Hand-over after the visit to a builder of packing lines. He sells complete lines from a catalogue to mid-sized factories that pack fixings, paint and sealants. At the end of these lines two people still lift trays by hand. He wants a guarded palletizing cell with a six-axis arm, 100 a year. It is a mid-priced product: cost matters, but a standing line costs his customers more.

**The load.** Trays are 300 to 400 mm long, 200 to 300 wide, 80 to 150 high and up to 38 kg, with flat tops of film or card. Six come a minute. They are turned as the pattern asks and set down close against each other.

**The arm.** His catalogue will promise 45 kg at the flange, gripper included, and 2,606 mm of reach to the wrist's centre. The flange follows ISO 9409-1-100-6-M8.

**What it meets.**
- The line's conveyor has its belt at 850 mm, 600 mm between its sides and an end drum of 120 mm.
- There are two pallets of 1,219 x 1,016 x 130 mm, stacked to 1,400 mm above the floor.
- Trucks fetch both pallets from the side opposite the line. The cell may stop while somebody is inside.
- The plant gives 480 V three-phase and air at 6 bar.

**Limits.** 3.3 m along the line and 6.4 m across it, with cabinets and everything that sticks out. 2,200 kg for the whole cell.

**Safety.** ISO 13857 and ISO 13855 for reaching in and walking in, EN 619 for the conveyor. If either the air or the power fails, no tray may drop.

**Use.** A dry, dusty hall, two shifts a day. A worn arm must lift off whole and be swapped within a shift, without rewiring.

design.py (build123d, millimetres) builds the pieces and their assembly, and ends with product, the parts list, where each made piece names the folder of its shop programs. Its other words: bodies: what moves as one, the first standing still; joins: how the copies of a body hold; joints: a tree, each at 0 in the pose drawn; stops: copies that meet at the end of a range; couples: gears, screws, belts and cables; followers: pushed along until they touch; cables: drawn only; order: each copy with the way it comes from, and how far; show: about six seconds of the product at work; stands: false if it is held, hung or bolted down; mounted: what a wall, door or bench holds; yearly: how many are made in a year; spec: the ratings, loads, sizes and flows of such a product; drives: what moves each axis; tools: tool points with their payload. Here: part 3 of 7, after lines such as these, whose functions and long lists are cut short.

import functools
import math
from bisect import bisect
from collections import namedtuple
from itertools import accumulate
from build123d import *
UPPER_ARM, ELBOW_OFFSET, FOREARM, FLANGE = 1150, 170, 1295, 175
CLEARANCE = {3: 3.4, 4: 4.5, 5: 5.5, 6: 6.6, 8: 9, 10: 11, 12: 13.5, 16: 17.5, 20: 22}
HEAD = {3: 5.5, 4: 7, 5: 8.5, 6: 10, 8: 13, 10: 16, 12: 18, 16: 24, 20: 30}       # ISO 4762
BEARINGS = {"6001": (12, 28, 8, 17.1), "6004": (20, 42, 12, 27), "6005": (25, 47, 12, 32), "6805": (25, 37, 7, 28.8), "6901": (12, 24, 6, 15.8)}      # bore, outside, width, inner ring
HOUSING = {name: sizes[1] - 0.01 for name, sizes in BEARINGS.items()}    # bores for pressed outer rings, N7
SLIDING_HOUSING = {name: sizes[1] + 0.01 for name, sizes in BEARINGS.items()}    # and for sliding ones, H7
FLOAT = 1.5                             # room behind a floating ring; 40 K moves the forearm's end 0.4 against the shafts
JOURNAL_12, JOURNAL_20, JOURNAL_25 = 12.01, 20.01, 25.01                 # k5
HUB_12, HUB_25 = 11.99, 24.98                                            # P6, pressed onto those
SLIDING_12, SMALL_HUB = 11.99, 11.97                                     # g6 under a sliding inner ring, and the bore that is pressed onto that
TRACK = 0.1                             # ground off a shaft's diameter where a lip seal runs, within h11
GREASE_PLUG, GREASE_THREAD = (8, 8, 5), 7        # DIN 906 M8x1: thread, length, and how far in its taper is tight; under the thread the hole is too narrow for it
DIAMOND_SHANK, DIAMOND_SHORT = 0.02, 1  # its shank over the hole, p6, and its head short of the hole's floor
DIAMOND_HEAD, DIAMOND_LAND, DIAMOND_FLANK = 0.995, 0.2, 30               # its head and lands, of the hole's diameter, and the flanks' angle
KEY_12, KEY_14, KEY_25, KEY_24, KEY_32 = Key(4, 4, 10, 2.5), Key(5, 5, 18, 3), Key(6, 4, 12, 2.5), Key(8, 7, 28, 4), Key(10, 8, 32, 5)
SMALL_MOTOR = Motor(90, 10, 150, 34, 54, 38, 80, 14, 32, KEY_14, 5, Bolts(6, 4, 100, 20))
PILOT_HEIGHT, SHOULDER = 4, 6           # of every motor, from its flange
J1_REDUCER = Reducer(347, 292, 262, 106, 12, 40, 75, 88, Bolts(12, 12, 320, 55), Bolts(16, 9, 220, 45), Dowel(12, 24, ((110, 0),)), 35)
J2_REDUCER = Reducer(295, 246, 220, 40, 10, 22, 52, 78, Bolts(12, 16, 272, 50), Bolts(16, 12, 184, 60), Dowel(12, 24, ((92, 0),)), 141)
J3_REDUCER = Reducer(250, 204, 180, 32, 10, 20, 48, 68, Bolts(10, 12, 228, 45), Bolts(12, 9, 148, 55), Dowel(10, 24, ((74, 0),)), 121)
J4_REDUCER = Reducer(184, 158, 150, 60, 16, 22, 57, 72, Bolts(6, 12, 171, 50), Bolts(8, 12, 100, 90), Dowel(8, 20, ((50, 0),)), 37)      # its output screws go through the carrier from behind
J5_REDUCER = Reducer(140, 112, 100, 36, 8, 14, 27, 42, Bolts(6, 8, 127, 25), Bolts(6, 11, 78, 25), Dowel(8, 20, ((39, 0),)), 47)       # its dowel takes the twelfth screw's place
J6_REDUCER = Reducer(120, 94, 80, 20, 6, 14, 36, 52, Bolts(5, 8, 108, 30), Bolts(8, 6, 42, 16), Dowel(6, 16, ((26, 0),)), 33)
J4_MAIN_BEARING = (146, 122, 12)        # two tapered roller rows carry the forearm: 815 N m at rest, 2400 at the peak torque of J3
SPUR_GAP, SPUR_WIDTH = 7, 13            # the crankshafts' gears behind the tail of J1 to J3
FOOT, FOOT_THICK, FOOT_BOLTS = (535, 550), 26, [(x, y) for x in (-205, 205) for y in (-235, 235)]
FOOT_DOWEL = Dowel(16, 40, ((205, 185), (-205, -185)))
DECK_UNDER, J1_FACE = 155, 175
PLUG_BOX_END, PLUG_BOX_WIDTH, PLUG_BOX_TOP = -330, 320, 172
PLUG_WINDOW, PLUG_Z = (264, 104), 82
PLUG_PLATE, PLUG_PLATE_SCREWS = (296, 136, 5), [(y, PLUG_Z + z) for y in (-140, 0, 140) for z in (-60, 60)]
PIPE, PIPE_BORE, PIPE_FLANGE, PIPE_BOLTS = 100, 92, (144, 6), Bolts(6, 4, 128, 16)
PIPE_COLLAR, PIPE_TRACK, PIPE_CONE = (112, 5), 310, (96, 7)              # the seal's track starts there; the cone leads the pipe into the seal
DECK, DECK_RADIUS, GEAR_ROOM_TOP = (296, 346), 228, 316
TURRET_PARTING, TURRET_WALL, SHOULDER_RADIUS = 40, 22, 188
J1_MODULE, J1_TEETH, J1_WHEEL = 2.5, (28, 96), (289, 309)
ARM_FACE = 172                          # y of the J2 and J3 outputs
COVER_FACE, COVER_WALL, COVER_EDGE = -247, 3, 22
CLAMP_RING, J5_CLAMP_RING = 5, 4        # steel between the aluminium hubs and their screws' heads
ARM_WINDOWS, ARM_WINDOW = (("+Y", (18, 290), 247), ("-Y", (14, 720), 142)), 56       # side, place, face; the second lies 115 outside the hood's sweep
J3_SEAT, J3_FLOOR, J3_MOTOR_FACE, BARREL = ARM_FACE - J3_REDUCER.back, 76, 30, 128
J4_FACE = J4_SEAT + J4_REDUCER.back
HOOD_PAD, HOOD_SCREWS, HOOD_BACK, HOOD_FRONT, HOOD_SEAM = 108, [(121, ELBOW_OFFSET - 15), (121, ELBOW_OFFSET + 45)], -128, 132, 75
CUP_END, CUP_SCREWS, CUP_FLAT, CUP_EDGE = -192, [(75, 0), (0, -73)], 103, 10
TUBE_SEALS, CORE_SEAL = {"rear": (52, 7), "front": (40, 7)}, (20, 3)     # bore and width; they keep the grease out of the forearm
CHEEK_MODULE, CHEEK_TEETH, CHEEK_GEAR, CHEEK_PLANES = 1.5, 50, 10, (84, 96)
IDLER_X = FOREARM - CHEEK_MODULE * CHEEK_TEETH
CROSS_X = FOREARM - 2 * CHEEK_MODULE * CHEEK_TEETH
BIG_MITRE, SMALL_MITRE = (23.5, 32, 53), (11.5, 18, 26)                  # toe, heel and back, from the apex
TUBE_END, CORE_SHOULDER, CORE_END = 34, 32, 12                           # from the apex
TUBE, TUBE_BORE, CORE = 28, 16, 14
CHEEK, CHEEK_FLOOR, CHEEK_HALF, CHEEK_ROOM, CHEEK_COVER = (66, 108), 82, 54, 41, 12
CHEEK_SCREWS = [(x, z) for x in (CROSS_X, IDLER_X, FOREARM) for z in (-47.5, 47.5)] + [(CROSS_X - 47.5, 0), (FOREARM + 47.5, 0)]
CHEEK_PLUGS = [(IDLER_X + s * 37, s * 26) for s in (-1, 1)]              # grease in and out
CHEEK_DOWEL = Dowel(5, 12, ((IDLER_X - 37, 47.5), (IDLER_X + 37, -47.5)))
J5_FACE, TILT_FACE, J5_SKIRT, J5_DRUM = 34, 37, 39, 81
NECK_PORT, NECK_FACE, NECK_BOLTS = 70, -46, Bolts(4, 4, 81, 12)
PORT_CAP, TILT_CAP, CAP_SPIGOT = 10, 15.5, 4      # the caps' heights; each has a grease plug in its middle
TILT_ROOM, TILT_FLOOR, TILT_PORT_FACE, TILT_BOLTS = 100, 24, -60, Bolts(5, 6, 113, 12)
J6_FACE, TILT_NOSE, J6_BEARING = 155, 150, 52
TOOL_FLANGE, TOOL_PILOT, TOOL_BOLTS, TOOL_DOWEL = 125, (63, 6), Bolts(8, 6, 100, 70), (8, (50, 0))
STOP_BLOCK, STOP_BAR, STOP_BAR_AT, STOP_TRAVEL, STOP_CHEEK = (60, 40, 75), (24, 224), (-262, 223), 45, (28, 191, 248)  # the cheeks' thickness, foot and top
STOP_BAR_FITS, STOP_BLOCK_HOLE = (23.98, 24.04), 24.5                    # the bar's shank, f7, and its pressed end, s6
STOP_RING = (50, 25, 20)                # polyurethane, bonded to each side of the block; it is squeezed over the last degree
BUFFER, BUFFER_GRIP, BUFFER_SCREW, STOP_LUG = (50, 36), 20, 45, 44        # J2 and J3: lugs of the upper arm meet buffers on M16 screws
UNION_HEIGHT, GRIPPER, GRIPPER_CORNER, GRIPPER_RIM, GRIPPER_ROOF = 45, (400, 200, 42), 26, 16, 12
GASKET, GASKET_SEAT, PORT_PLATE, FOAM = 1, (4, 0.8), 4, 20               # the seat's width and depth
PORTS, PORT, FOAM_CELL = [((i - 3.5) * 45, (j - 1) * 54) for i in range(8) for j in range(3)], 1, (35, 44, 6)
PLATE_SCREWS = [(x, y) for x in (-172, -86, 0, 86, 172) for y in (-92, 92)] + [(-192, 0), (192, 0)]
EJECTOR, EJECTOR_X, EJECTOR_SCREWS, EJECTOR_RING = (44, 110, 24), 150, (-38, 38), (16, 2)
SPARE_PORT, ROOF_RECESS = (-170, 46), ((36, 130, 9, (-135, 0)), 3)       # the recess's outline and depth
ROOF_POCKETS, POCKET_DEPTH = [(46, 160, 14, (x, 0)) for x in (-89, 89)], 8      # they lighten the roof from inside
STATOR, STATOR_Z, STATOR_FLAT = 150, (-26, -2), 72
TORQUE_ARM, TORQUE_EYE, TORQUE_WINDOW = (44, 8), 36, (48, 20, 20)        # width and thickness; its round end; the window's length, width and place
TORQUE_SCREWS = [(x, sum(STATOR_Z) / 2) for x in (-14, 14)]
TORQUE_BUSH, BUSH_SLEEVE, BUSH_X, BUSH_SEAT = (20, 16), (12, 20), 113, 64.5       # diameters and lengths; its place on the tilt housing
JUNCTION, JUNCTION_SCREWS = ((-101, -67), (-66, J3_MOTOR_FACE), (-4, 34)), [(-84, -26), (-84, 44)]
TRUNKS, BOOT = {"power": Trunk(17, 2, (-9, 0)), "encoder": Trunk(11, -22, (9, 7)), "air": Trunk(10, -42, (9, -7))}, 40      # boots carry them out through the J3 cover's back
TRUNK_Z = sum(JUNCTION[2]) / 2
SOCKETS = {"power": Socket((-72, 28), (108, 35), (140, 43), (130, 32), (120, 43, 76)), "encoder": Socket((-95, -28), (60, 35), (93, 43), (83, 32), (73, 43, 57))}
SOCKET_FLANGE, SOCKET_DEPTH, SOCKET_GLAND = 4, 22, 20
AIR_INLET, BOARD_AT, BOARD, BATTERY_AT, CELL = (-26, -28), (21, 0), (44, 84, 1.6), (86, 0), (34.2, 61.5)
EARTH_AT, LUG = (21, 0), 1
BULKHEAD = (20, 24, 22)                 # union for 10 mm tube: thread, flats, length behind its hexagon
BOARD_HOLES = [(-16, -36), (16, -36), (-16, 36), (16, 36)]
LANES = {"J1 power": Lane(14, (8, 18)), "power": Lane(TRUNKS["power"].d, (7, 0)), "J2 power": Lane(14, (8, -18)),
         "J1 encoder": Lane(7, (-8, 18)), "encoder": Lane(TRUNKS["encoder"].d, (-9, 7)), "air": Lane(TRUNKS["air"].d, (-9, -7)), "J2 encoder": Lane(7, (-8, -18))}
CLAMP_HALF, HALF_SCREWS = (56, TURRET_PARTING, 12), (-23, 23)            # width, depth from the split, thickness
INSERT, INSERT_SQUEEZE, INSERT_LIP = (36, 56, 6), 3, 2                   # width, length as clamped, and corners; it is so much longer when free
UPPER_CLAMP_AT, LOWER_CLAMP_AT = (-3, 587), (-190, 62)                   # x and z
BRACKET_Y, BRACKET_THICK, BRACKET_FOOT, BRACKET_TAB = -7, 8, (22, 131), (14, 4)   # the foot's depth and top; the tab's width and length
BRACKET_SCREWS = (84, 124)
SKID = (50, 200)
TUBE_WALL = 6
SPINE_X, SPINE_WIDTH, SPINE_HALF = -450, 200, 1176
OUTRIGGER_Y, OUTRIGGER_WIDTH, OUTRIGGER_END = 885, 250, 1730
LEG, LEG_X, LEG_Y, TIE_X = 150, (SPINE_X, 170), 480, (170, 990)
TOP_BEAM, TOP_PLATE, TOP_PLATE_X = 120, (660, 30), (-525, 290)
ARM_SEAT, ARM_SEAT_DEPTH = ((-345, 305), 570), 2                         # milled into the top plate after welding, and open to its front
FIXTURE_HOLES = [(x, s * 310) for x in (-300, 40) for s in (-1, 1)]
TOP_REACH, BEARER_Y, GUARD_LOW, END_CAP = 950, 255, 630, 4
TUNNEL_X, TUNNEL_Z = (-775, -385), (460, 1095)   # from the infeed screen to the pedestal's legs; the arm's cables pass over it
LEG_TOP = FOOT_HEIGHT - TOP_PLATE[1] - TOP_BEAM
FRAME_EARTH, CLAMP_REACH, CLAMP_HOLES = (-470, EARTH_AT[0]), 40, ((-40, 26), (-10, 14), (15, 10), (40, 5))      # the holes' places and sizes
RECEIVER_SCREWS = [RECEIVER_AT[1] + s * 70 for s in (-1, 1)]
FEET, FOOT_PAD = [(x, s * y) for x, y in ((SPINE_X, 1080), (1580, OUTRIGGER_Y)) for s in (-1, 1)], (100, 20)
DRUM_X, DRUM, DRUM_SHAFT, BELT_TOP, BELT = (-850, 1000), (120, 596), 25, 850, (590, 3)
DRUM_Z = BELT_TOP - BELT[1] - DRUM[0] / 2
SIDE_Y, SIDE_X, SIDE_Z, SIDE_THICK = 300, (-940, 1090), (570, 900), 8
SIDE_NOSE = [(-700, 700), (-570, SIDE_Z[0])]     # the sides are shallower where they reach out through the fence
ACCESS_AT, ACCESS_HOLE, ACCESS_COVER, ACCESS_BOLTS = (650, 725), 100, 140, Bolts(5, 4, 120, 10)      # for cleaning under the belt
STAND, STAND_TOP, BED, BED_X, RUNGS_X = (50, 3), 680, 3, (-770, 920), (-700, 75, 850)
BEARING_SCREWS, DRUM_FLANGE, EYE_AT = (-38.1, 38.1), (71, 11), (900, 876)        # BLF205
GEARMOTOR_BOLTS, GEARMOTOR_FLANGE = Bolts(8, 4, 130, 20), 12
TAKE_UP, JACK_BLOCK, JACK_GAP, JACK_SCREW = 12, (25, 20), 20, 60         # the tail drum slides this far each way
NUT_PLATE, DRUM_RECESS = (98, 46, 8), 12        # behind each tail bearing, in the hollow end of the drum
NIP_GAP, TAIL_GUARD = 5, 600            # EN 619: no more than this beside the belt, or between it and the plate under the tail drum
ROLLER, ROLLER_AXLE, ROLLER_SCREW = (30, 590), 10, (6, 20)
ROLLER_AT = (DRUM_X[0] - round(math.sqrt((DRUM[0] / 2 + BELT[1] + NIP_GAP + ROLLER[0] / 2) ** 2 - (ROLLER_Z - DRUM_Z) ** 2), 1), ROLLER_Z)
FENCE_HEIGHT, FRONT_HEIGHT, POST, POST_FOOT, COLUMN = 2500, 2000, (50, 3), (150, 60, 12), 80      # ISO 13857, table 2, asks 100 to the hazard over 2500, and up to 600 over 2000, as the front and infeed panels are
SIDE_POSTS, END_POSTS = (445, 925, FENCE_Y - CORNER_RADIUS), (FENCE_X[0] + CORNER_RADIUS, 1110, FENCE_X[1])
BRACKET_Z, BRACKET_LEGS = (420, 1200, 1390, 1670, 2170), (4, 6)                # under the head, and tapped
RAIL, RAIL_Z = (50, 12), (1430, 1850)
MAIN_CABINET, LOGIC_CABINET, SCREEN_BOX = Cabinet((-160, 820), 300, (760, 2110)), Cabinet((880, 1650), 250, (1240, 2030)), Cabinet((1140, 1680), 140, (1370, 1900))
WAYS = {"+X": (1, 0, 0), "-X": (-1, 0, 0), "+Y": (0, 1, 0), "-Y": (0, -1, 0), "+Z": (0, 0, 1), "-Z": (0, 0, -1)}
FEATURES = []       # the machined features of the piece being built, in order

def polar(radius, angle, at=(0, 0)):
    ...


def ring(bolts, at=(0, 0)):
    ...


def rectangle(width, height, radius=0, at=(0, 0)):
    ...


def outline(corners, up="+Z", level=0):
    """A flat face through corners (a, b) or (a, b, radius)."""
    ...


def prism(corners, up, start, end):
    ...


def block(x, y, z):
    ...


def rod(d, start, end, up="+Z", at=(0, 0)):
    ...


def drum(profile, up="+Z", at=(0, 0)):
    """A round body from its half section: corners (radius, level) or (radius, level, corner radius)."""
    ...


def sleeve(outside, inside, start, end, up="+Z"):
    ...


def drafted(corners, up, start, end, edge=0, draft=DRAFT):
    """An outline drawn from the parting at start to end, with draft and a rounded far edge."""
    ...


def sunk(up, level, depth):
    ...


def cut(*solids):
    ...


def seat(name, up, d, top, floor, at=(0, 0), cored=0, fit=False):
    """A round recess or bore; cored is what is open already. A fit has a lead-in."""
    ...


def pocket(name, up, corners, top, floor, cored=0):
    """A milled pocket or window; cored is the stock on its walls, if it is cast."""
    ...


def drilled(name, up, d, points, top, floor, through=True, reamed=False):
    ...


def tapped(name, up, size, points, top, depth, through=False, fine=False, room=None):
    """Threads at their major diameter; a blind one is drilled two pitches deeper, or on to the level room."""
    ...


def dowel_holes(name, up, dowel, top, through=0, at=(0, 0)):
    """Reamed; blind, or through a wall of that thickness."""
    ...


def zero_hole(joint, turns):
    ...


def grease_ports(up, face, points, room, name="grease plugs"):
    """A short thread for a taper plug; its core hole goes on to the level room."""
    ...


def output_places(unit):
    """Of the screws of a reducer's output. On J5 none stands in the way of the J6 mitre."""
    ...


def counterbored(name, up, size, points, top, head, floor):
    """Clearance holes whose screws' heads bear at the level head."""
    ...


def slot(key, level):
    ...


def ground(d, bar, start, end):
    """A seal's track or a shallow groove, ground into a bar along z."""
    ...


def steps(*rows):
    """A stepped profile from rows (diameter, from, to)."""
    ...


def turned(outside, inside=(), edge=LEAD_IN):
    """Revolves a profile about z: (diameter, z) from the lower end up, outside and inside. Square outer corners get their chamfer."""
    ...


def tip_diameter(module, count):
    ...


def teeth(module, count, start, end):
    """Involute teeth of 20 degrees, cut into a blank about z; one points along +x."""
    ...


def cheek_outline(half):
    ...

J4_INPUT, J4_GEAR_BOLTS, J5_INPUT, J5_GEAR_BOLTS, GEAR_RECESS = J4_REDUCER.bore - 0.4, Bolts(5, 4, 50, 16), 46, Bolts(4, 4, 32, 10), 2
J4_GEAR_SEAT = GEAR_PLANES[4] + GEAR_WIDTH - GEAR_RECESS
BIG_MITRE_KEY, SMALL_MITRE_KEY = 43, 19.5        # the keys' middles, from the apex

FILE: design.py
def profiled(corners, up, top, floor, edge):
    """A block milled to this outline, its edge toward up rounded."""
    FEATURES.extend([dict(kind="profile", name="outline", up=up, corners=corners, top=top, floor=floor), dict(kind="edge", name="rounded edge", up=up, corners=corners, top=top, radius=edge)])
    solid = prism(corners, up, floor, top)
    add(solid.fillet(edge, solid.faces().sort_by(Axis((0, 0, 0), WAYS[up]))[-1].edges()))


def make_cheek_cover():
    """It is laid in flange sealant, which is left off"""
    bearing, face = BEARINGS["6901"], CHEEK[1]
    with BuildPart() as cover:
        profiled(cheek_outline(CHEEK_HALF), "+Y", face + CHEEK_COVER, face, 1.5)
        drilled("cover screws", "+Y", CLEARANCE[5], CHEEK_SCREWS, face + CHEEK_COVER, face)
        grease_ports("+Y", face + CHEEK_COVER, CHEEK_PLUGS, face)
        for x in (CROSS_X, FOREARM):
            seat("bearing seat", "-Y", SLIDING_HOUSING["6901"], face, face + bearing[2] + FLOAT, (x, 0), fit=True)
        seat("idler pin seat", "-Y", 12.05, face, face + 7, (IDLER_X, 0), fit=True)
        dowel_holes("dowels", "-Y", CHEEK_DOWEL, face)
    return cover.part


def make_port_cap():
    with BuildPart() as cap:
        turned([*steps((NECK_PORT - 0.1, -CAP_SPIGOT, 0), (92, 0, 5), (68, 5, 7)), (54, PORT_CAP)])
        grease_ports("+Z", PORT_CAP, [(0, 0)], -CAP_SPIGOT)
        drilled("screws", "+Z", CLEARANCE[NECK_BOLTS.size], ring(NECK_BOLTS), 5, 0)
    return cap.part


def make_tilt_cap():
    with BuildPart() as cap:
        turned([*steps((TILT_ROOM - 0.1, -CAP_SPIGOT, 0), (126, 0, 5), (100, 5, 7)), (88, 11), (66, 14), (36, TILT_CAP)])
        grease_ports("+Z", TILT_CAP, [(0, 0)], -CAP_SPIGOT)
        drilled("screws", "+Z", CLEARANCE[TILT_BOLTS.size], ring(TILT_BOLTS), 5, 0)
    return cap.part


FLANGE_BACK, FLANGE_SCREW_SEAT = TILT_NOSE + 2 - FLANGE, J6_FACE + 5 - FLANGE


def make_tool_flange():
    """ISO 9409-1-100-6-M8; z from its face."""
    unit = J6_REDUCER
    with BuildPart() as flange:
        turned(steps((TOOL_FLANGE, FLANGE_BACK, 0)), steps((unit.output, FLANGE_BACK, J6_FACE - FLANGE), (16, J6_FACE - FLANGE, -TOOL_PILOT[1]), (TOOL_PILOT[0], -TOOL_PILOT[1], 0)))
        counterbored("carrier screws", "+Z", unit.output_bolts.size, ring(unit.output_bolts), -TOOL_PILOT[1], FLANGE_SCREW_SEAT, J6_FACE - FLANGE)
        tapped("tool screws", "+Z", TOOL_BOLTS.size, ring(TOOL_BOLTS), 0, -FLANGE_BACK, through=True)
        drilled("dowel hole", "+Z", TOOL_DOWEL[0], [TOOL_DOWEL[1]], 0, -11, through=False, reamed=True)
        dowel_holes("carrier dowel", "+Z", unit.dowel, -TOOL_PILOT[1], FLANGE - J6_FACE - TOOL_PILOT[1])
        zero_hole(6, True)
    return flange.part


def make_clamp_ring(unit, thick=CLAMP_RING):
    """Spreads the screws' preload over an aluminium hub."""
    bolts = unit.output_bolts
    width = HEAD[bolts.size] + 5
    with BuildPart() as clamp:
        with BuildSketch():
            Circle((bolts.circle + width) / 2)
            Circle((bolts.circle - width) / 2, mode=Mode.SUBTRACT)
        extrude(amount=thick)
        drilled("carrier screws", "+Z", CLEARANCE[bolts.size], output_places(unit), thick, 0)
    return clamp.part


def make_stop_block():
    """z from the bar, which runs along y."""
    width, thick, height = STOP_BLOCK
    with BuildPart() as stop:
        with BuildSketch(Plane.XY.offset(-width / 2)):
            Rectangle(width, thick)
        extrude(amount=height)
        drilled("bar hole", "+Y", STOP_BLOCK_HOLE, [(0, 0)], thick / 2, -thick / 2)
    return stop.part


def make_stop_bar():
    """Its shank slides through both cheeks, and its end is pressed into the first."""
    (shank, pressed), length = STOP_BAR_FITS, STOP_BAR[1]
    with BuildPart() as bar:
        turned(steps((pressed, 0, length)))
        ground(shank, pressed, 0, length - STOP_CHEEK[0])
    return bar.part


PIPE_END = DECK[1] + 3


def make_cable_pipe():
    """z is the base's. The flange clamps its collar against the O-ring."""
    collar, (cone, lead) = DECK_UNDER + PIPE_COLLAR[1], PIPE_CONE
    with BuildPart() as pipe:
        turned([*steps((PIPE_COLLAR[0], DECK_UNDER, collar), (PIPE, collar, PIPE_END - lead)), (cone, PIPE_END)], steps((PIPE_BORE, DECK_UNDER, PIPE_END)))
        ground(PIPE - TRACK, PIPE, PIPE_TRACK, PIPE_END)
    return pipe.part


def make_pipe_flange():
    with BuildPart() as flange:
        with BuildSketch():
            Circle(PIPE_FLANGE[0] / 2)
            Circle(PIPE_BORE / 2 + 2, mode=Mode.SUBTRACT)
            with Locations(*ring(PIPE_BOLTS)):
                Circle(CLEARANCE[PIPE_BOLTS.size] / 2, mode=Mode.SUBTRACT)
        extrude(amount=PIPE_FLANGE[1])
    return flange.part


HEX_FLATS, HEX_POSTS = 14, {"Cover post": TURRET_PARTING - COVER_FACE - COVER_WALL, "J3 cover post": J3_MOTOR_FACE - CUP_END - COVER_WALL}


def make_hex_post(name):
    with BuildPart() as post:
        with BuildSketch():
            RegularPolygon(HEX_FLATS / 2, 6, major_radius=False)
        extrude(amount=HEX_POSTS[name])
        tapped("stud", "-Z", 6, [(0, 0)], 0, 15)
        tapped("cover screw", "+Z", 6, [(0, 0)], HEX_POSTS[name], 15)
    return post.part


def socket_screws(name):
    return [corner[:2] for corner in rectangle(*SOCKETS[name].screws, 0, SOCKETS[name].at)]


BATTERY_CASE, BATTERY_SCREWS = 2 * CELL[0] + 8, [(BATTERY_AT[0], s * 44) for s in (-1, 1)]
BOARD_POSTS = [(BOARD_AT[0] + x, BOARD_AT[1] + y) for x, y in BOARD_HOLES]
BRACKET_HOLES, TAB_Z = [(BRACKET_Y, PLUG_Z - z) for z in BRACKET_SCREWS], sum(BRACKET_SCREWS) / 2


def make_connector_plate():
    """z from its inner face; x is the base's y, and y points down."""
    thick = PLUG_PLATE[2]
    with BuildPart() as plate:
        with BuildSketch():
            RectangleRounded(*PLUG_PLATE[:2], 8)
            for socket in SOCKETS.values():
                with Locations(socket.at):
                    RectangleRounded(*socket.cut_out, 2, mode=Mode.SUBTRACT)
            with Locations(BATTERY_AT):
                RectangleRounded(BATTERY_CASE + 0.6, BATTERY_CASE + 0.6, 2, mode=Mode.SUBTRACT)
            with Locations(*[(y, z - PLUG_Z) for y, z in PLUG_PLATE_SCREWS]):
                Circle(CLEARANCE[5] / 2, mode=Mode.SUBTRACT)
            with Locations(AIR_INLET):
                Circle((BULKHEAD[0] + 1) / 2, mode=Mode.SUBTRACT)
            with Locations(*BRACKET_HOLES):
                Circle(CLEARANCE[4] / 2, mode=Mode.SUBTRACT)
            with Locations((BRACKET_Y, PLUG_Z - TAB_Z)):
                RectangleRounded(BRACKET_THICK + 0.6, BRACKET_TAB[0] + 0.6, 0.5, mode=Mode.SUBTRACT)
        extrude(amount=thick)
        tapped("socket and battery screws", "+Z", 4, [*socket_screws("power"), *socket_screws("encoder"), *BATTERY_SCREWS], thick, thick, through=True)
        tapped("earth screw", "+Z", 5, [EARTH_AT], thick, thick, through=True)
        tapped("board posts", "+Z", 3, BOARD_POSTS, thick, thick, through=True)
    return plate.part


def make_harness_bracket():
    """Carries the lower harness clamp on the connector plate, and passes the base's window with it. x from the plate; y is the base's z."""
    reach, level, (foot, top), (tab, length) = LOWER_CLAMP_AT[0] - PLUG_BOX_END, LOWER_CLAMP_AT[1], BRACKET_FOOT, BRACKET_TAB
    end, low, high = reach + 8, level - CLAMP_HALF[0] / 2 - 2, level + CLAMP_HALF[0] / 2 + 2
    with BuildPart() as carrier:
        with BuildSketch():
            add(outline([(0, low), (end, low, 3), (end, high, 3), (foot, high, 12), (foot, top, 3), (0, top)]))
            with Locations((0, TAB_Z)):
                RectangleRounded(2 * length, tab, 1.5)
        extrude(amount=BRACKET_THICK)
        tapped("plate screws", "-X", 4, [(z, BRACKET_THICK / 2) for z in BRACKET_SCREWS], 0, 9)
        tapped("clamp screws", "+Z", 5, [(reach, level + v) for v in HALF_SCREWS], BRACKET_THICK, BRACKET_THICK, through=True)
    return carrier.part


def make_clamp_half():
    """Two of them squeeze the insert onto the leads, until they seat on each other. y from the split."""
    width, depth, thick = CLAMP_HALF
    with BuildPart() as half:
        with BuildSketch():
            with Locations((0, depth / 2)):
                RectangleRounded(width, depth, 1)
            RectangleRounded(*INSERT, mode=Mode.SUBTRACT)
        extrude(amount=thick)
        drilled("clamp screws", "+Y", CLEARANCE[5], [(x, thick / 2) for x in HALF_SCREWS], depth, 0)
    return half.part


def make_backup_board():
    """Shares the battery among the six encoders, and bridges 15 minutes of a change of cells."""
    with BuildPart() as board:
        with BuildSketch():
            RectangleRounded(*BOARD[:2], 2)
            with Locations(*BOARD_HOLES):
                Circle(1.6, mode=Mode.SUBTRACT)
        extrude(amount=BOARD[2])
    return board.part


# ================================================================ Gripper
GRIPPER_TOP = -UNION_HEIGHT
GRIPPER_UNDER = GRIPPER_TOP - GRIPPER[2]
GRIPPER_FACE = GRIPPER_UNDER - PORT_PLATE - FOAM


def make_torque_arm():
    """Keeps the rotary union's stator from turning; its rubber bush takes up the run-out. y from the tool flange."""
    (width, thick), eye = TORQUE_ARM, (0, FLANGE - BUSH_X)
    with BuildPart() as arm:
        with BuildSketch():
            top, tip = eye[1] + TORQUE_EYE / 2, TORQUE_EYE / 2
            add(outline([(-width / 2, STATOR_Z[0] + 3, 4), (width / 2, STATOR_Z[0] + 3, 4), (tip, top, tip), (-tip, top, tip)]))
            with Locations((0, TORQUE_WINDOW[2])):
                SlotOverall(*TORQUE_WINDOW[:2], rotation=90, mode=Mode.SUBTRACT)
        extrude(amount=thick)
        drilled("stator screws", "+Z", CLEARANCE[5], TORQUE_SCREWS, thick, 0)
        drilled("bush seat", "+Z", TORQUE_BUSH[0], [eye], thick, 0, reamed=True)
    return arm.part


def chamber_outline(grow=0):
    return rectangle(GRIPPER[0] - 2 * (GRIPPER_RIM - grow), GRIPPER[1] - 2 * (GRIPPER_RIM - grow), 14 + grow)


def make_gripper_body():
    """The vacuum chamber, open below."""
    roof, ledge = GRIPPER_TOP - GRIPPER_ROOF, GRIPPER_UNDER + GASKET_SEAT[1]
    with BuildPart() as chamber:
        profiled(rectangle(*GRIPPER[:2], GRIPPER_CORNER), "+Z", GRIPPER_TOP, GRIPPER_UNDER, 10)
        pocket("gasket seat", "-Z", chamber_outline(GASKET_SEAT[0]), GRIPPER_UNDER, ledge)
        pocket("chamber", "-Z", chamber_outline(), ledge, roof)
        for sizes in ROOF_POCKETS:
            pocket("lightening pocket", "-Z", rectangle(*sizes), roof, roof + POCKET_DEPTH)
        tapped("port plate screws", "-Z", 4, PLATE_SCREWS, GRIPPER_UNDER, 10)
        seat("union register", "+Z", TOOL_PILOT[0], GRIPPER_TOP, GRIPPER_TOP - 5, fit=True)
        pocket("recess", "+Z", rectangle(*ROOF_RECESS[0]), GRIPPER_TOP, GRIPPER_TOP - ROOF_RECESS[1])
        drilled("tool screws", "+Z", CLEARANCE[TOOL_BOLTS.size], ring(TOOL_BOLTS), GRIPPER_TOP, roof)
        drilled("suction and sensing ports", "+Z", 12, [(EJECTOR_X, 0), (0, 0)], GRIPPER_TOP, roof)
        tapped("ejector screws", "+Z", 4, [(EJECTOR_X, y) for y in EJECTOR_SCREWS], GRIPPER_TOP, 8)
        tapped("spare port", "+Z", 10, [SPARE_PORT], GRIPPER_TOP, GRIPPER_ROOF, through=True, fine=True)
    return chamber.part


def make_gasket():
    """The port plate seats on the body's rim, and squeezes this by a fifth."""
    with BuildPart() as gasket:
        add(prism(chamber_outline(GASKET_SEAT[0] - 0.4), "+Z", 0, GASKET))
        cut(prism(chamber_outline(), "+Z", 0, GASKET))
    return gasket.part


def make_port_plate():
    """Each uncovered hole leaks 7 l/min."""
    with BuildPart() as plate:
        with BuildSketch():
            RectangleRounded(*GRIPPER[:2], GRIPPER_CORNER)
            with Locations(*PLATE_SCREWS):
                Circle(CLEARANCE[4] / 2, mode=Mode.SUBTRACT)
        extrude(amount=PORT_PLATE)
        drilled("metering holes", "+Z", PORT, PORTS, PORT_PLATE, 0)
    return plate.part


def make_foam_pad():
    """It lies inside the ring of screws. At -0.7 bar each cell lifts 105 N, and all 2530 N: 38 kg swung at 5 m/s2 with a friction of 0.5 asks 750."""
    with BuildPart() as pad:
        with BuildSketch():
            RectangleRounded(GRIPPER[0] - 26, GRIPPER[1] - 26, GRIPPER_CORNER - 10)
            with Locations(*PORTS):
                RectangleRounded(*FOAM_CELL, mode=Mode.SUBTRACT)
        extrude(amount=FOAM)
    return pad.part


# ================================================================ Skid, pedestal, conveyor and fence
def box_tube(width, height, wall, length):
    with BuildSketch() as section:
        RectangleRounded(width, height, 2 * wall)
        RectangleRounded(width - 2 * wall, height - 2 * wall, wall, mode=Mode.SUBTRACT)
    extrude(section.sketch, amount=length)


SKID_HEIGHT = SKID[1] - SKID[0]
TUBES = {"Spine": (SPINE_WIDTH, SKID_HEIGHT, TUBE_WALL, 2 * SPINE_HALF),          # width, height, wall, length
         "Outrigger": (OUTRIGGER_WIDTH, SKID_HEIGHT, TUBE_WALL, OUTRIGGER_END - SPINE_X - SPINE_WIDTH / 2),
         "Tie": (LEG, SKID_HEIGHT, TUBE_WALL, 2 * OUTRIGGER_Y - OUTRIGGER_WIDTH),
         "Leg": (LEG, LEG, TUBE_WALL, LEG_TOP - SKID[1]),
         "Long top beam": (LEG, TOP_BEAM, TUBE_WALL, LEG_Y + LEG / 2 + TOP_REACH),
         "Short top beam": (LEG, TOP_BEAM, TUBE_WALL, 2 * LEG_Y + LEG),
         "Bearer": (LEG, TOP_BEAM, TUBE_WALL, LEG_X[1] - LEG_X[0] - LEG),
         "Conveyor stand": (STAND[0], *STAND, STAND_TOP - SKID[1]),
         "Conveyor rung": (STAND[0], *STAND, 2 * SIDE_Y),
         "End stop": (STAND[0], *STAND, 2 * (SIDE_Y + SIDE_THICK))}


STUD_HOLES = {"Spine": ("+Y", [(0, SPINE_HALF + y) for _, y in FEET[:2]]), "Outrigger": ("-Y", [(0, FEET[2][0] - SPINE_X - SPINE_WIDTH / 2)])}       # over the levelling feet


def make_tube(name):
    with BuildPart() as tube:
        box_tube(*TUBES[name])
        if name in STUD_HOLES:
            up, spots = STUD_HOLES[name]
            drilled("foot studs", up, 24, spots, sunk(up, 0, -SKID_HEIGHT / 2), sunk(up, 0, TUBE_WALL - SKID_HEIGHT / 2))
        if name == "Tie":
            tapped("receiver screws", "-Y", 6, [(0, TUBES[name][3] / 2 + y) for y in RECEIVER_SCREWS], -SKID_HEIGHT / 2, TUBE_WALL, through=True)
    return tube.part


def make_end_cap(name):
    """Smaller than its tube by a wall, for the weld."""
    width, height, wall, _ = TUBES[name]
    with BuildPart() as cap:
        with BuildSketch():
            RectangleRounded(width - wall, height - wall, 1.5 * wall)
            with Locations((0, 14 - height / 2)):
                Circle(3, mode=Mode.SUBTRACT)       # vent and drain
        extrude(amount=END_CAP)
    return cap.part


def make_top_plate():
    """The arm's seat stays bare."""
    (back, front), width = ARM_SEAT
    top = TOP_PLATE[1] + ARM_SEAT_DEPTH
    with BuildPart() as plate:
        with BuildSketch():
            with Locations((sum(TOP_PLATE_X) / 2, 0)):
                RectangleRounded(TOP_PLATE_X[1] - TOP_PLATE_X[0], TOP_PLATE[0], 30)
        extrude(amount=top)
        drilled("fixture holes", "+Z", 8, FIXTURE_HOLES, top, 0)
        pocket("arm's seat", "+Z", rectangle(front - back, width, 12, ((back + front) / 2, 0)), top, TOP_PLATE[1])
        tapped("foot screws", "+Z", 20, FOOT_BOLTS, TOP_PLATE[1], TOP_PLATE[1], through=True)
        dowel_holes("foot dowels", "+Z", FOOT_DOWEL, TOP_PLATE[1])
        tapped("earth screw", "+Z", 5, [FRAME_EARTH], top, 12)
    return plate.part


def make_foot_pad():
    with BuildPart() as pad:
        with BuildSketch():
            RectangleRounded(FOOT_PAD[0], FOOT_PAD[0], 10)
        extrude(amount=FOOT_PAD[1])
        tapped("levelling foot", "+Z", 20, [(0, 0)], FOOT_PAD[1], FOOT_PAD[1], through=True)
    return pad.part

def make_guard():
    """Closes the pedestal's side, beside the conveyor."""
    with BuildPart() as guard:
        with BuildSketch():
            RectangleRounded(LEG_X[1] - LEG_X[0], LEG_TOP - GUARD_LOW - 10, 10)
        extrude(amount=BED)
    return guard.part


def make_tail_guard():
    """Closes the conveyor's underside at the infeed."""
    with BuildPart() as guard:
        with BuildSketch():
            RectangleRounded(TAIL_GUARD, 2 * SIDE_Y, 3)
        extrude(amount=BED)
    return guard.part


def make_infeed_tunnel():
    """Bent plate over the belt, which closes the way from the infeed up to the turret. x is the cell's y, and y its z."""
    half, (low, top) = LEG_Y - LEG / 2, TUNNEL_Z
    with BuildPart() as tunnel:
        with BuildSketch():
            add(outline([(half - BED, low), (half, low), (half, top, 2 * BED), (-half, top, 2 * BED), (-half, low), (BED - half, low), (BED - half, top - BED, BED), (half - BED, top - BED, BED)]))
        extrude(amount=TUNNEL_X[1] - TUNNEL_X[0])
    return tunnel.part


def bearing_screws(drum_end):
    return [(DRUM_X[drum_end], DRUM_Z + z) for z in BEARING_SCREWS]


def make_jack_block():
    """Its screw pushes a tail bearing, to tension and track the belt."""
    width, length = JACK_BLOCK
    with BuildPart() as jack:
        with BuildSketch():
            Rectangle(width, width)
        extrude(amount=length)
        tapped("jack screw", "+Z", 10, [(0, 0)], length, length, through=True)
    return jack.part


def make_nut_plate():
    """It hangs on the tail drum's shaft, and takes the two screws of a bearing."""
    length, width, thick = NUT_PLATE
    with BuildPart() as plate:
        with BuildSketch():
            SlotOverall(length, width, rotation=90)
            Circle(DRUM_SHAFT / 2 + 3, mode=Mode.SUBTRACT)
        extrude(amount=thick)
        tapped("bearing screws", "+Z", 8, [(0, z) for z in BEARING_SCREWS], thick, thick, through=True)
    return plate.part


def make_conveyor_side():
    """x along the belt, y up. The drums slide in from the ends, and the transfer roller follows the tail drum in a slot."""
    (tail, head), (low, high) = SIDE_X, SIDE_Z
    with BuildPart() as side:
        with BuildSketch():
            add(outline([(*corner, 20) for corner in ((tail, SIDE_NOSE[0][1]), *SIDE_NOSE, (head, low), (head, high), (tail, high))]))
            with Locations((DRUM_X[0] + TAKE_UP - 100, DRUM_Z), (DRUM_X[1] + 100, DRUM_Z)):
                SlotCenterToCenter(200, DRUM_SHAFT + 6, mode=Mode.SUBTRACT)
            with Locations(*bearing_screws(0)):
                SlotCenterToCenter(2 * TAKE_UP, CLEARANCE[8], mode=Mode.SUBTRACT)
            with Locations(ROLLER_AT):
                SlotCenterToCenter(2 * TAKE_UP, CLEARANCE[ROLLER_SCREW[0]], mode=Mode.SUBTRACT)
            with Locations(ACCESS_AT):
                Circle(ACCESS_HOLE / 2, mode=Mode.SUBTRACT)
        extrude(amount=SIDE_THICK)
        tapped("bearing and gear motor screws", "+Z", 8, [*bearing_screws(1), *ring(GEARMOTOR_BOLTS, (DRUM_X[1], DRUM_Z))], SIDE_THICK, SIDE_THICK, through=True)
        tapped("access cover screws", "+Z", ACCESS_BOLTS.size, ring(ACCESS_BOLTS, ACCESS_AT), SIDE_THICK, SIDE_THICK, through=True)
        tapped("photo-eye", "+Z", 12, [EYE_AT], SIDE_THICK, SIDE_THICK, through=True, fine=True)      # IEC 60947-5-2
    return side.part


def make_access_cover():
    with BuildPart() as cover:
        with BuildSketch():
            Circle(ACCESS_COVER / 2)
            with Locations(*ring(ACCESS_BOLTS)):
                Circle(CLEARANCE[ACCESS_BOLTS.size] / 2, mode=Mode.SUBTRACT)
        extrude(amount=BED)
    return cover.part


def make_slider_bed():
    with BuildPart() as bed:
        with BuildSketch():
            RectangleRounded(BED_X[1] - BED_X[0], 2 * SIDE_Y - 10, 10)
        extrude(amount=BED)
    return bed.part


def bracket_holes(post):
    return [(s * (post / 2 - 10), z) for s in (-1, 1) for z in BRACKET_Z]


def make_fence_post():
    half, rails = POST[0] / 2, [(0, z - POST_FOOT[2]) for z in RAIL_Z]
    with BuildPart() as post:
        box_tube(POST[0], *POST, FENCE_HEIGHT - POST_FOOT[2])
        drilled("rail screws", "+Y", CLEARANCE[8], rails, half, half - POST[1])
        drilled("way in for their heads", "-Y", HEAD[8] + 2, rails, -half, POST[1] - half)
        drilled("panel screws", "+Y", CLEARANCE[6], [(x, z - POST_FOOT[2]) for x, z in bracket_holes(POST[0])], half, -half)
    return post.part


def make_post_foot():
    with BuildPart() as foot:
        with BuildSketch():
            RectangleRounded(*POST_FOOT[:2], 8)
            with Locations((-55, 0), (0, 0), (55, 0)):      # two anchors and a drain
                Circle(6, mode=Mode.SUBTRACT)
        extrude(amount=POST_FOOT[2])
    return foot.part


def cabinet_screws(box):
    return [(x, z) for x in (box.x[0] + 140, box.x[1] - 140) for z in RAIL_Z]


RAILS = {"Cabinet rail": (END_POSTS, (MAIN_CABINET, LOGIC_CABINET)), "Screen rail": (END_POSTS[1:], (SCREEN_BOX,))}


def make_rail(name):
    """x is the cell's."""
    posts, boxes = RAILS[name]
    with BuildPart() as rail:
        with BuildSketch():
            with Locations(((posts[0] + posts[-1]) / 2, 0)):
                RectangleRounded(posts[-1] - posts[0] + POST[0], RAIL[0], 5)
            with Locations(*sorted({(x, 0) for box in boxes for x, _ in cabinet_screws(box)})):
                Circle(CLEARANCE[8] / 2, mode=Mode.SUBTRACT)
        extrude(amount=RAIL[1])
        tapped("post screws", "+Z", 8, [(x, 0) for x in posts], RAIL[1], RAIL[1], through=True)
    return rail.part


# ================================================================ Bought: standard parts
def solid_of(*added, less=()):
    with BuildPart() as part:
        add(list(added))
        if less:
            cut(*less)
    return part.part


@functools.cache
def make_screw(size, length):
    """ISO 4762."""
    head = HEAD[size] / 2
    shape = drum([(0, -length), (size / 2 - 0.6, -length), (size / 2, 0.6 - length), (size / 2, 0), (head, 0), (head, 0.9 * size), (head - 0.1 * size, size), (0, size)])
    return solid_of(shape, less=[prism([polar(0.46 * size, 60 * k) for k in range(6)], "+Z", 0.45 * size, size)])


@functools.cache
def make_button_screw(size, length):
    """ISO 7380."""
    head, high = {4: (3.8, 2.2), 5: (4.75, 2.75), 6: (5.25, 3.3)}[size]
    shape = drum([(0, -length), (size / 2 - 0.6, -length), (size / 2, 0.6 - length), (size / 2, 0), (head, 0), (head, 0.15 * high), (0.75 * head, 0.7 * high), (0.42 * head, high), (0, high)])
    return solid_of(shape, less=[prism([polar(0.34 * size, 60 * k) for k in range(6)], "+Z", 0.4 * high, high)])


@functools.cache
def make_grease_plug():
    """DIN 906, tapered 1 in 16; z from the hole's mouth, where it jams."""
    size, length, inside = GREASE_PLUG
    proud = length - inside
    return solid_of(drum([(0, -inside), (size / 2, -inside), (size / 2, 0), ((size + proud / 16) / 2, proud), (0, proud)]), less=[prism([polar(0.29 * size, 60 * k) for k in range(6)], "+Z", proud - size / 2, proud)])


def make_stud(size, length):
    return solid_of(rod(size, -length, 0))


def make_nut(size, flats, height):
    """ISO 4032 or ISO 4035."""
    return solid_of(prism([polar(flats / math.sqrt(3), 60 * k) for k in range(6)], "+Z", 0, height), less=[rod(size, 0, height)])


def make_hex_bolt(size, length, flats, height):
    """ISO 4017, threaded to the head."""
    return solid_of(prism([polar(flats / math.sqrt(3), 60 * k) for k in range(6)], "+Z", 0, height), drum([(0, -length), (size / 2 - 0.6, -length), (size / 2, 0.6 - length), (size / 2, 0), (0, 0)]))


def make_dowel(d, length):
    return solid_of(drum([(0, 0), (0.4 * d, 0), (d / 2, 0.1 * d), (d / 2, length - 0.1 * d), (0.4 * d, length), (0, length)]))


def diamond_head(d, length):
    """Its diameter and length."""
    return round(DIAMOND_HEAD * d, 2), length / 2 - DIAMOND_SHORT


@functools.cache
def make_diamond_pin(d, length):
    """The two lands of its head look along y."""
    (across, high), face, edge, slope = diamond_head(d, length), length / 2, 0.1 * d, math.tan(math.radians(DIAMOND_FLANK))
    shank, head, land, top = (d + DIAMOND_SHANK) / 2, across / 2, DIAMOND_LAND * d / 2, face + high
    tip = math.sqrt(head ** 2 - land ** 2) + land / slope
    with BuildPart() as pin:
        add(drum([(0, face), (head, face), (head, top - edge), (head - edge, top), (0, top)]))
        add(prism([(tip * slope, 0), (0, tip), (-tip * slope, 0), (0, -tip)], "+Z", face, top), mode=Mode.INTERSECT)
        add(drum([(0, 0), (shank - edge, 0), (shank, edge), (shank, face), (0, face)]))
    return pin.part


@functools.cache
def make_bearing_ring(name, outer):
    bore, outside, width, inner = BEARINGS[name]
    return solid_of(sleeve(outside, inner + 0.2, 0, width) if outer else sleeve(inner, bore, 0, width))


@functools.cache
def make_key(key, shaft):
    """As it lies in a shaft along z, toward +x."""
    return solid_of(prism(slot(key, 0), "+X", shaft / 2 - key.depth, shaft / 2 - key.depth + key.height))


@functools.cache
def make_o_ring(bore, cord):
    return solid_of(Solid.make_torus((bore + cord) / 2, cord / 2))


@functools.cache
def make_ring(outside, inside, width):
    """A washer, a bush or a lens."""
    return solid_of(sleeve(outside, inside, 0, width))


def key_room(key, shaft, start, end):
    return block((0, shaft / 2 - key.depth + key.height + 0.3), (-key.width / 2, key.width / 2), (start, end))


def mitre_teeth(sizes, count):
    """Of a straight mitre gear, with involutes laid on its back cone: the blank's corners from toe to heel, and the gaps."""
    toe, heel, _ = sizes
    module, slant, angle = 2 * heel / count, math.sqrt(0.5), math.radians(20)
    pitch, involute = heel / slant, lambda a: math.tan(a) - a
    base = pitch * math.cos(angle)
    half = lambda r: math.degrees((math.pi * module / 2 + 0.06 * module) / (2 * pitch) - involute(angle) + involute(math.acos(min(1, base / r)))) / slant
    spot = lambda r, side, scale: Vector(*polar(r * slant, side * half(r) + 90 / count), heel - (r - pitch) * slant) * scale
    flank = [pitch + module * v for v in (-1.25, -0.6, 0, 0.6, 1.3)]
    near, far = ([spot(r, side, scale) for side in (1, -1) for r in flank[::side]] for scale in ((toe - 3) / heel, 1.15))
    middle = (near[0] + near[4] + near[5] + near[9]) / 4
    ends = [[p * (middle.length * k / p.dot(middle.normalized())) for p in near] for k in (1, far[0].length / near[0].length)]
    gap = Solid.make_loft([Wire.make_polygon(points) for points in ends], ruled=True)
    tip = (heel + module * slant, heel - module * slant)
    return [(toe, toe), (tip[0] * toe / heel, tip[1] * toe / heel), tip], [gap.rotate(Axis.Z, k * 360 / count) for k in range(count)]


@functools.cache
def make_big_mitre():
    """z from the apex. It takes the inner shaft's bearing."""
    toe, heel, back = BIG_MITRE
    seat_radius, bore, (cone, gaps) = HOUSING["6901"] / 2, HUB_25 / 2, mitre_teeth(BIG_MITRE, 32)
    blank = drum([(seat_radius, toe), *cone, (heel - 4, heel + 4), (18, heel + 4), (18, back - 0.6), (14.3, back - 0.6), (14.3, back), (bore, back), (bore, TUBE_END), (9, TUBE_END), (9, CORE_SHOULDER), (seat_radius, CORE_SHOULDER)])
    return solid_of(blank, less=[key_room(KEY_25, 25, TUBE_END + 2, back), *gaps])


@functools.cache
def make_small_mitre():
    toe, heel, back = SMALL_MITRE
    bore, (cone, gaps) = SMALL_HUB / 2, mitre_teeth(SMALL_MITRE, 24)
    blank = drum([(bore, toe), *cone, (heel - 3, heel + 3), (9.6, heel + 3), (9.6, back - 1), (7.3, back - 1), (7.3, back), (bore, back)])
    return solid_of(blank, less=[key_room(KEY_12, 12, toe, back), *gaps])


# ================================================================ Bought: servo motors (z along the shaft, from the flange)
def octagon(motor):
    flat, slant = motor.square / 2, motor.bolts.circle / 2 - HEAD[motor.bolts.size] / 2 - 2
    short = slant * math.sqrt(2) - flat
    return [(a, b, 3) for a, b in ((flat, -short), (flat, short), (short, flat), (-short, flat), (-flat, short), (-flat, -short), (-short, -flat), (short, -flat))]


def motor_inside(motor):
    """Diameters of the stator, the rotor, the bearings and the journals; z of the two bearings; their width."""
    width = round(motor.square / 9)
    return round(0.86 * motor.square), round(0.46 * motor.square), 2 * motor.shaft + 8, motor.shaft + 6, (-width - 2, motor.brake - motor.body), width


def motor_o_ring(motor):
    return math.floor(motor.pilot) + 2, 2


def motor_socket(motor, lead):
    """Where a lead ends, and the way it comes out; lead 1 is power and brake, -1 the encoder."""
    size = 0.15 * motor.square
    if motor is SMALL_MOTOR:
        return (0.39 * motor.square, lead * size, -motor.body - size - 12), (0, 0, -1)
    return (0.39 * motor.square + size / 2 + 12, lead * size, -motor.body - size / 2 - 1), (1, 0, 0)


@functools.cache
def make_motor_housing(motor):
    stator, _, bearing, journal, (front, rear), width = motor_inside(motor)
    bore, cord = motor_o_ring(motor)
    shell = [prism(rectangle(motor.square, motor.square, motor.square / 11), "+Z", -motor.flange, 0), prism(octagon(motor), "+Z", rear, -motor.flange), rod(motor.pilot - 0.02, 0, PILOT_HEIGHT)]
    return solid_of(*shell, less=[rod(stator, rear + width, front - 2), rod(bearing, rear, front + width), rod(journal + 0.2, front, PILOT_HEIGHT), sleeve(bore + 2.7 * cord, bore, -0.8 * cord, 0),
                                  *[rod(CLEARANCE[motor.bolts.size], -motor.flange, 0, "+Z", p) for p in ring(motor.bolts)]])


@functools.cache
def make_motor_stator(motor):
    stator, rotor, _, _, (front, rear), width = motor_inside(motor)
    start, end = rear + width + 4, front - 6
    return solid_of(sleeve(stator, rotor + 1.6, start + width, end - width), sleeve(stator - 14, rotor + 8, start, end))


@functools.cache
def make_motor_rotor(motor):
    _, rotor, _, journal, (front, rear), width = motor_inside(motor)
    back = -motor.body
    parts = [rod(motor.shaft, 0, motor.shaft_length), rod(journal, rear - 4, SHOULDER), rod(rotor, rear + 2 * width + 4, front - 6 - width), rod(0.62 * motor.square, rear - 9, rear - 4),      # magnets, brake disc
             rod(10, back - 14, rear), rod(0.6 * motor.cap, back - 16, back - 14)]       # encoder disc
    return solid_of(*parts, less=[prism(slot(motor.key, motor_key(motor)), "+X", motor.shaft / 2 - motor.key.depth, motor.shaft), rod(motor.draw_bolt, motor.shaft_length - 3 * motor.draw_bolt, motor.shaft_length)])


def motor_key(motor):
    return (motor.shaft_length + SHOULDER) / 2


@functools.cache
def make_motor_bearing(motor):
    _, _, bearing, journal, _, width = motor_inside(motor)
    return solid_of(sleeve(bearing, journal + 0.1, 0, width))


@functools.cache
def make_motor_brake(motor):
    """Coil, springs and armature in their housing, which carries the two sockets."""
    rear, size, back = motor.brake - motor.body, 0.15 * motor.square, -motor.body
    sockets = []
    for lead in (1, -1):
        (x, y, z), way = motor_socket(motor, lead)
        sockets += [prism(rectangle(size, size, 2, (0.39 * motor.square, y)), "+Z", back - size - 2, back), Solid.make_cylinder(0.42 * size, 14, Plane((x, y, z), z_dir=-Vector(way)))]
    return solid_of(prism(octagon(motor), "+Z", back, rear), *sockets, less=[rod(0.62 * motor.square + 4, rear - 9.3, rear), rod(12, back, rear)])


@functools.cache
def make_motor_encoder(motor):
    back, end, radius = -motor.body, -motor.body - motor.cap_length, motor.cap / 2
    return solid_of(drum([(0, end), (radius - 2, end, 8), (radius, back), (radius - 3, back), (radius - 5, back - 18), (0, back - 18)]), less=[rod(motor.cap - 14, end + 3, back - 20)])


# ================================================================ Bought: cycloidal reducers (z out of the output face)
CRANKS = {J1_REDUCER: (97, 62), J2_REDUCER: (62, 16), J3_REDUCER: (52, 13)}       # radius of the three crankshafts, and of the input gear
COLLARS = {J1_REDUCER: (122, -83, -80), J4_REDUCER: (72, -60, -36), J5_REDUCER: (46, -34, -19), J6_REDUCER: (26, -44, -30)}        # by which the carrier keeps its input: diameter, from, to
O_RING = 3


def reducer_inside(unit):
    """Diameters of the case's bore and the carrier; the seal's and the main bearings' widths; z between which the discs lie."""
    length = unit.tail - unit.nose
    seal, width = round(0.1 * length), round(0.15 * length)
    bore, carrier, width = J4_MAIN_BEARING if unit is J4_REDUCER else (round(0.92 * unit.pilot), round(0.82 * unit.pilot), width)
    return bore, carrier, seal, width, (width - unit.tail, -unit.nose - seal - width)


def output_o_ring(unit):
    """Bore and cord. Inside the ring of screws; on J4 and J5, whose screws come out of the grease, outside them and the dowel."""
    bolts = unit.output_bolts
    outside = {J4_REDUCER: (bolts.circle + bolts.size + 12, O_RING), J5_REDUCER: (bolts.circle + unit.dowel.d + 4, 2)}
    return outside.get(unit, (bolts.circle - bolts.size - 16, O_RING))


def pilot_o_ring(unit):
    """Its bore, cord and z."""
    return unit.pilot - 3.2, 2, -unit.back - 4


@functools.cache
def make_reducer_case(unit):
    bore, carrier, _, _, (low, high) = reducer_inside(unit)
    groove, cord, level = pilot_o_ring(unit)
    return solid_of(sleeve(unit.pilot - 0.02, bore, -unit.tail, -unit.nose), sleeve(unit.outside, bore, -unit.back, -unit.front), sleeve(bore, (bore + carrier) / 2, low, high),
                    less=[sleeve(unit.pilot + 1, groove, level - 0.7 * cord, level + 0.7 * cord), *[rod(CLEARANCE[unit.case_bolts.size], -unit.back, -unit.front, "+Z", p) for p in ring(unit.case_bolts)]])


def output_depth(unit):
    return min(2 * unit.output_bolts.size, -reducer_inside(unit)[4][1] - 1)


def crank_places(unit, turn=0):
    return [polar(CRANKS[unit][0], turn + 120 * k) for k in range(3)]


@functools.cache
def make_reducer_carrier(unit):
    _, carrier, _, _, (low, high) = reducer_inside(unit)
    hole, depth = (CLEARANCE[unit.output_bolts.size], unit.tail) if unit is J4_REDUCER else (unit.output_bolts.size, output_depth(unit))
    gone = [*(rod(hole, -depth, 0, "+Z", p) for p in output_places(unit)), *(rod(unit.dowel.d, -unit.dowel.length / 2, 0, "+Z", p) for p in unit.dowel.places)]
    if unit is J6_REDUCER:
        gone.append(rod(unit.bore, -unit.tail, -18))
    else:
        groove, cord = output_o_ring(unit)
        gone += [rod(unit.bore, -unit.tail, 1 - unit.nose if unit is J4_REDUCER else 0), sleeve(groove + 2.7 * cord, groove, -0.8 * cord, 0)]
    if unit is J4_REDUCER:
        seal, width = TUBE_SEALS["rear"]
        gone += [rod(seal - 10, -unit.nose, 0), rod(seal, -width, 0)]
    if unit in COLLARS:
        d, start, end = COLLARS[unit]
        gone += [rod(d + 0.4, start - 0.1, end + 0.1), *([rod(d - 5.6, -unit.tail, start)] if unit is J1_REDUCER else [])]
    if unit in CRANKS:
        gone.append(rod(carrier, low, high).cut(*[rod(0.1 * carrier + 8, low, high, "+Z", p) for p in crank_places(unit, 60)]))      # three posts stay
        gone += [rod(0.11 * carrier, -unit.tail, high + 6, "+Z", p) for p in crank_places(unit)]
    return solid_of(rod(unit.output - 0.02, 1 - unit.nose, 0), rod(carrier, -unit.tail, 0), less=gone)


@functools.cache
def make_reducer_disc(unit):
    """Its lobes and the pins are left off."""
    bore, carrier, _, _, (low, high) = reducer_inside(unit)
    thick = (high - low) / 2 - 0.6
    return solid_of(sleeve((bore + carrier) / 2 - 1, unit.bore + 4, 0, thick),
                    less=[*[rod(0.1 * carrier + 14, 0, thick, "+Z", p) for p in crank_places(unit, 60)], *[rod(0.11 * carrier, 0, thick, "+Z", p) for p in crank_places(unit)]])


@functools.cache
def make_reducer_crank(unit):
    """With its spur gear."""
    radius, pinion = CRANKS[unit]
    gear, wheel = -unit.tail - SPUR_GAP, 2 * (radius - pinion) - 1
    return solid_of(rod(0.11 * reducer_inside(unit)[1], gear - SPUR_WIDTH - 2, reducer_inside(unit)[4][1] + 6), rod(wheel, gear - SPUR_WIDTH, gear), less=[sleeve(0.7 * wheel, 0.45 * wheel, gear - SPUR_WIDTH, gear - SPUR_WIDTH + 3)])


@functools.cache
def make_main_bearing(unit):
    bore, carrier, _, width, _ = reducer_inside(unit)
    return solid_of(sleeve(bore, carrier + 0.1, 0, width))


def make_lip_seal(bore, journal, width):
    """Drawn free: the shaft spreads its lip."""
    outer, shaft = bore / 2, journal / 2
    lip = 0.14 * (outer - shaft)
    return solid_of(drum([(outer, 0.4), (outer, width), (shaft + lip, width), (shaft - lip, 0.55 * width), (shaft - lip, 0.35 * width), (shaft + lip, 0.4)]))


def make_centre_gear():
    """The J1 reducer's input, round the cable pipe."""
    unit = J1_REDUCER
    start, end = J1_FACE - J1_WHEEL[1], J1_FACE - J1_WHEEL[0]
    with BuildPart() as gear:
        add(sleeve(tip_diameter(J1_MODULE, J1_TEETH[1]), unit.bore, start, end))
        teeth(J1_MODULE, J1_TEETH[1], start, end)
        d, low, high = COLLARS[unit]
        add([sleeve(2 * CRANKS[unit][1], unit.bore, end, -unit.tail - 0.2), sleeve(d - 6, unit.bore, end, low), sleeve(d, unit.bore, low, high)])
    return gear.part


def make_input_gear(unit, motor, motor_face):
    """Of J2 and J3: its sleeve takes the motor's shaft."""
    start, gear = motor_face + SHOULDER - ARM_FACE, -unit.tail - SPUR_GAP
    end = motor_face + motor.shaft_length + 1 - ARM_FACE
    return solid_of(rod(1.5 * motor.shaft, start, end + 2), rod(2 * CRANKS[unit][1], end + 2, gear + 2), less=[rod(motor.shaft, start, end), rod(CLEARANCE[motor.draw_bolt], start, gear + 2), key_room(motor.key, motor.shaft, start, end)])


J4_INPUT_END, J5_INPUT_END = J4_GEAR_SEAT - J4_FACE, J5_FACE - CHEEK_PLANES[0] - GEAR_RECESS


def make_j4_input():
    return solid_of(sleeve(J4_INPUT, 33, J4_INPUT_END, -J4_REDUCER.nose), sleeve(COLLARS[J4_REDUCER][0], 33, *COLLARS[J4_REDUCER][1:]), less=[rod(J4_GEAR_BOLTS.size, J4_INPUT_END, J4_INPUT_END + 14, "+Z", p) for p in ring(J4_GEAR_BOLTS)])


def make_j5_input():
    unit = J5_REDUCER
    return solid_of(sleeve(unit.bore - 0.4, TUBE_BORE, -unit.tail - 1, -unit.nose), sleeve(J5_INPUT, TUBE_BORE, J5_INPUT_END, -unit.tail - 1), sleeve(COLLARS[unit][0], TUBE_BORE, *COLLARS[unit][1:]),
                    less=[rod(J5_GEAR_BOLTS.size, J5_INPUT_END, J5_INPUT_END + 8, "+Z", p) for p in ring(J5_GEAR_BOLTS)])


def make_j6_input():
    """z from the wrist's centre."""
    shoulder, (collar, start, end) = J6_BEARING + BEARINGS["6004"][2], COLLARS[J6_REDUCER]
    return solid_of(rod(SLIDING_12, CORE_END, SMALL_MITRE[2]), rod(JOURNAL_20, SMALL_MITRE[2], shoulder), rod(25, shoulder, J6_FACE - J6_REDUCER.tail - 1), rod(J6_REDUCER.bore - 0.4, J6_FACE - J6_REDUCER.tail - 1, J6_FACE - 18.2),
                    rod(collar, J6_FACE + start, J6_FACE + end),
                    less=[prism(slot(KEY_12, SMALL_MITRE_KEY), "+X", 6 - KEY_12.depth, 7)])


# ================================================================ Bought: fittings of the arm
def make_grommet(hole):
    """Drawn free: the hole squeezes its neck."""
    r = hole / 2
    return solid_of(drum([(r - 5, -8), (r - 0.5, -8), (r + 0.6, -6), (r + 0.6, 0), (r + 4, 0), (r + 4, 3, 2), (r - 5, 3, 2)]))


def make_harness_grip():
    """A grommet with a way for each trunk; the hole squeezes it shut on them. Its slits are left off"""
    return solid_of(make_grommet(ARM_WINDOW), rod(ARM_WINDOW - 8, -8, 1), less=[rod(t.d + 0.2, -8, 3, "+Z", t.place) for t in TRUNKS.values()])


def make_clamp_insert():
    """Drawn at its free length, with a lip on each side of the clamp. Its slits are left off"""
    (width, length, corner), half = INSERT, CLAMP_HALF[2] / 2
    lips = [prism(rectangle(width + 2 * INSERT_LIP, length + INSERT_SQUEEZE, corner), "+Z", s * half, s * (half + INSERT_LIP)) for s in (-1, 1)]
    return solid_of(prism(rectangle(width, length + INSERT_SQUEEZE, corner), "+Z", -half, half), *lips, less=[rod(d + 0.2, -half - INSERT_LIP, half + INSERT_LIP, "+Z", at) for d, at in LANES.values()])


def make_stop_ring():
    outside, inside, length = STOP_RING
    return solid_of(sleeve(outside, inside, 0, length))


def make_buffer():
    """Its tyre and its sleeve are drawn as one"""
    (d, height), hole, well = BUFFER, CLEARANCE[16] / 2, HEAD[16] / 2 + 1
    return solid_of(drum([(hole, 0), (d / 2, 0), (d / 2, height, 3), (well, height), (well, BUFFER_GRIP), (hole, BUFFER_GRIP)]))


def make_earth_lug():
    """Its barrel points to +y."""
    return solid_of(prism(rectangle(10, 18, 5, (0, 4)), "+Z", 0, LUG), rod(6, 9, 20, "+Y", (0, 3)), less=[rod(CLEARANCE[5], 0, LUG)])


def make_cable_clamp():
    """It stands on its weld plate; the cables run along y."""
    return solid_of(prism(rectangle(116, 30, 3), "+Z", 0, CLAMP_REACH + 16), less=[rod(d + 0.2, -15, 15, "+Y", (x, CLAMP_REACH)) for x, d in CLAMP_HOLES])


def make_socket(name):
    """A keyed panel socket with its plug's hood; z from the plate's outer face. Its levers are left off"""
    _, (width, height), flange, screws, (*hood, high) = SOCKETS[name]
    return solid_of(prism(rectangle(*flange, 3), "+Z", 0, SOCKET_FLANGE), prism(rectangle(width - 1, height - 1, 2), "+Z", -SOCKET_DEPTH, 0), drafted(rectangle(*hood, 5), "+Z", SOCKET_FLANGE, high, 4, 2),
                    rod(height - 3, high, high + SOCKET_GLAND), less=[rod(CLEARANCE[4], 0, SOCKET_FLANGE, "+Z", corner[:2]) for corner in rectangle(*screws)])


def make_air_inlet():
    """A bulkhead union: a tube pushes in at each end."""
    size, flats, length = BULKHEAD
    return solid_of(prism([polar(flats / math.sqrt(3), 60 * k) for k in range(6)], "+Z", 0, 6), rod(size, -length, 0), rod(18, 6, 24), less=[rod(7, -length, 24)])


CELL_PLACES = [(a * (CELL[0] + 1) / 2, b * (CELL[0] + 1) / 2) for a in (-1, 1) for b in (-1, 1)]


def make_battery_case():
    ears = [rod(CLEARANCE[4], 0, 3, "+Z", (0, z)) for _, z in BATTERY_SCREWS]
    return solid_of(prism(rectangle(BATTERY_CASE + 6, 100, 4), "+Z", 0, 3), prism(rectangle(BATTERY_CASE, BATTERY_CASE, 2), "+Z", -CELL[1], 0), less=[*ears, *[rod(CELL[0] + 0.4, 3 - CELL[1], 3, "+Z", p) for p in CELL_PLACES]])


def make_battery_lid():
    return solid_of(prism(rectangle(BATTERY_CASE + 6, 100, 4), "+Z", 0, 3), drafted(rectangle(BATTERY_CASE, BATTERY_CASE - 2, 6), "+Z", 3, 8, 2), less=[rod(CLEARANCE[4], 0, 3, "+Z", (0, z)) for _, z in BATTERY_SCREWS])


def make_cell():
    return solid_of(rod(CELL[0], 0, CELL[1] - 1.5), rod(9, CELL[1] - 1.5, CELL[1]))


def make_board_post():
    return solid_of(prism([polar(3.2, 60 * k) for k in range(6)], "+Z", 0, 10), rod(3, -3, 0), less=[rod(3, 3, 10)])


JUNCTION_X, BOOT_END = sum(JUNCTION[0]) / 2, JUNCTION[0][0] - BOOT

def make_junction():
    """Moulded round the harness where it splits for the four motors at the elbow. The cores run through unbroken, and its boots take the loop's pull."""
    x, y, z = JUNCTION
    boots = [drum([(0, x[0]), (t.d / 2 + 4, x[0]), (t.d / 2 + 2, BOOT_END), (0, BOOT_END)], "+X", (t.y, TRUNK_Z)) for t in TRUNKS.values()]
    ears = block((JUNCTION_X - 10, JUNCTION_X + 10), (y[1] - 4, y[1]), (JUNCTION_SCREWS[0][1] - 6, JUNCTION_SCREWS[1][1] + 6))
    return solid_of(block(x, y, z), ears, *boots, less=[rod(CLEARANCE[4], y[1] - 4, y[1], "+Y", p) for p in JUNCTION_SCREWS])


VALVE = ((74, 184), (-HOOD_PAD - 40, -HOOD_PAD - 10), (ELBOW_OFFSET - 36, ELBOW_OFFSET + 34))
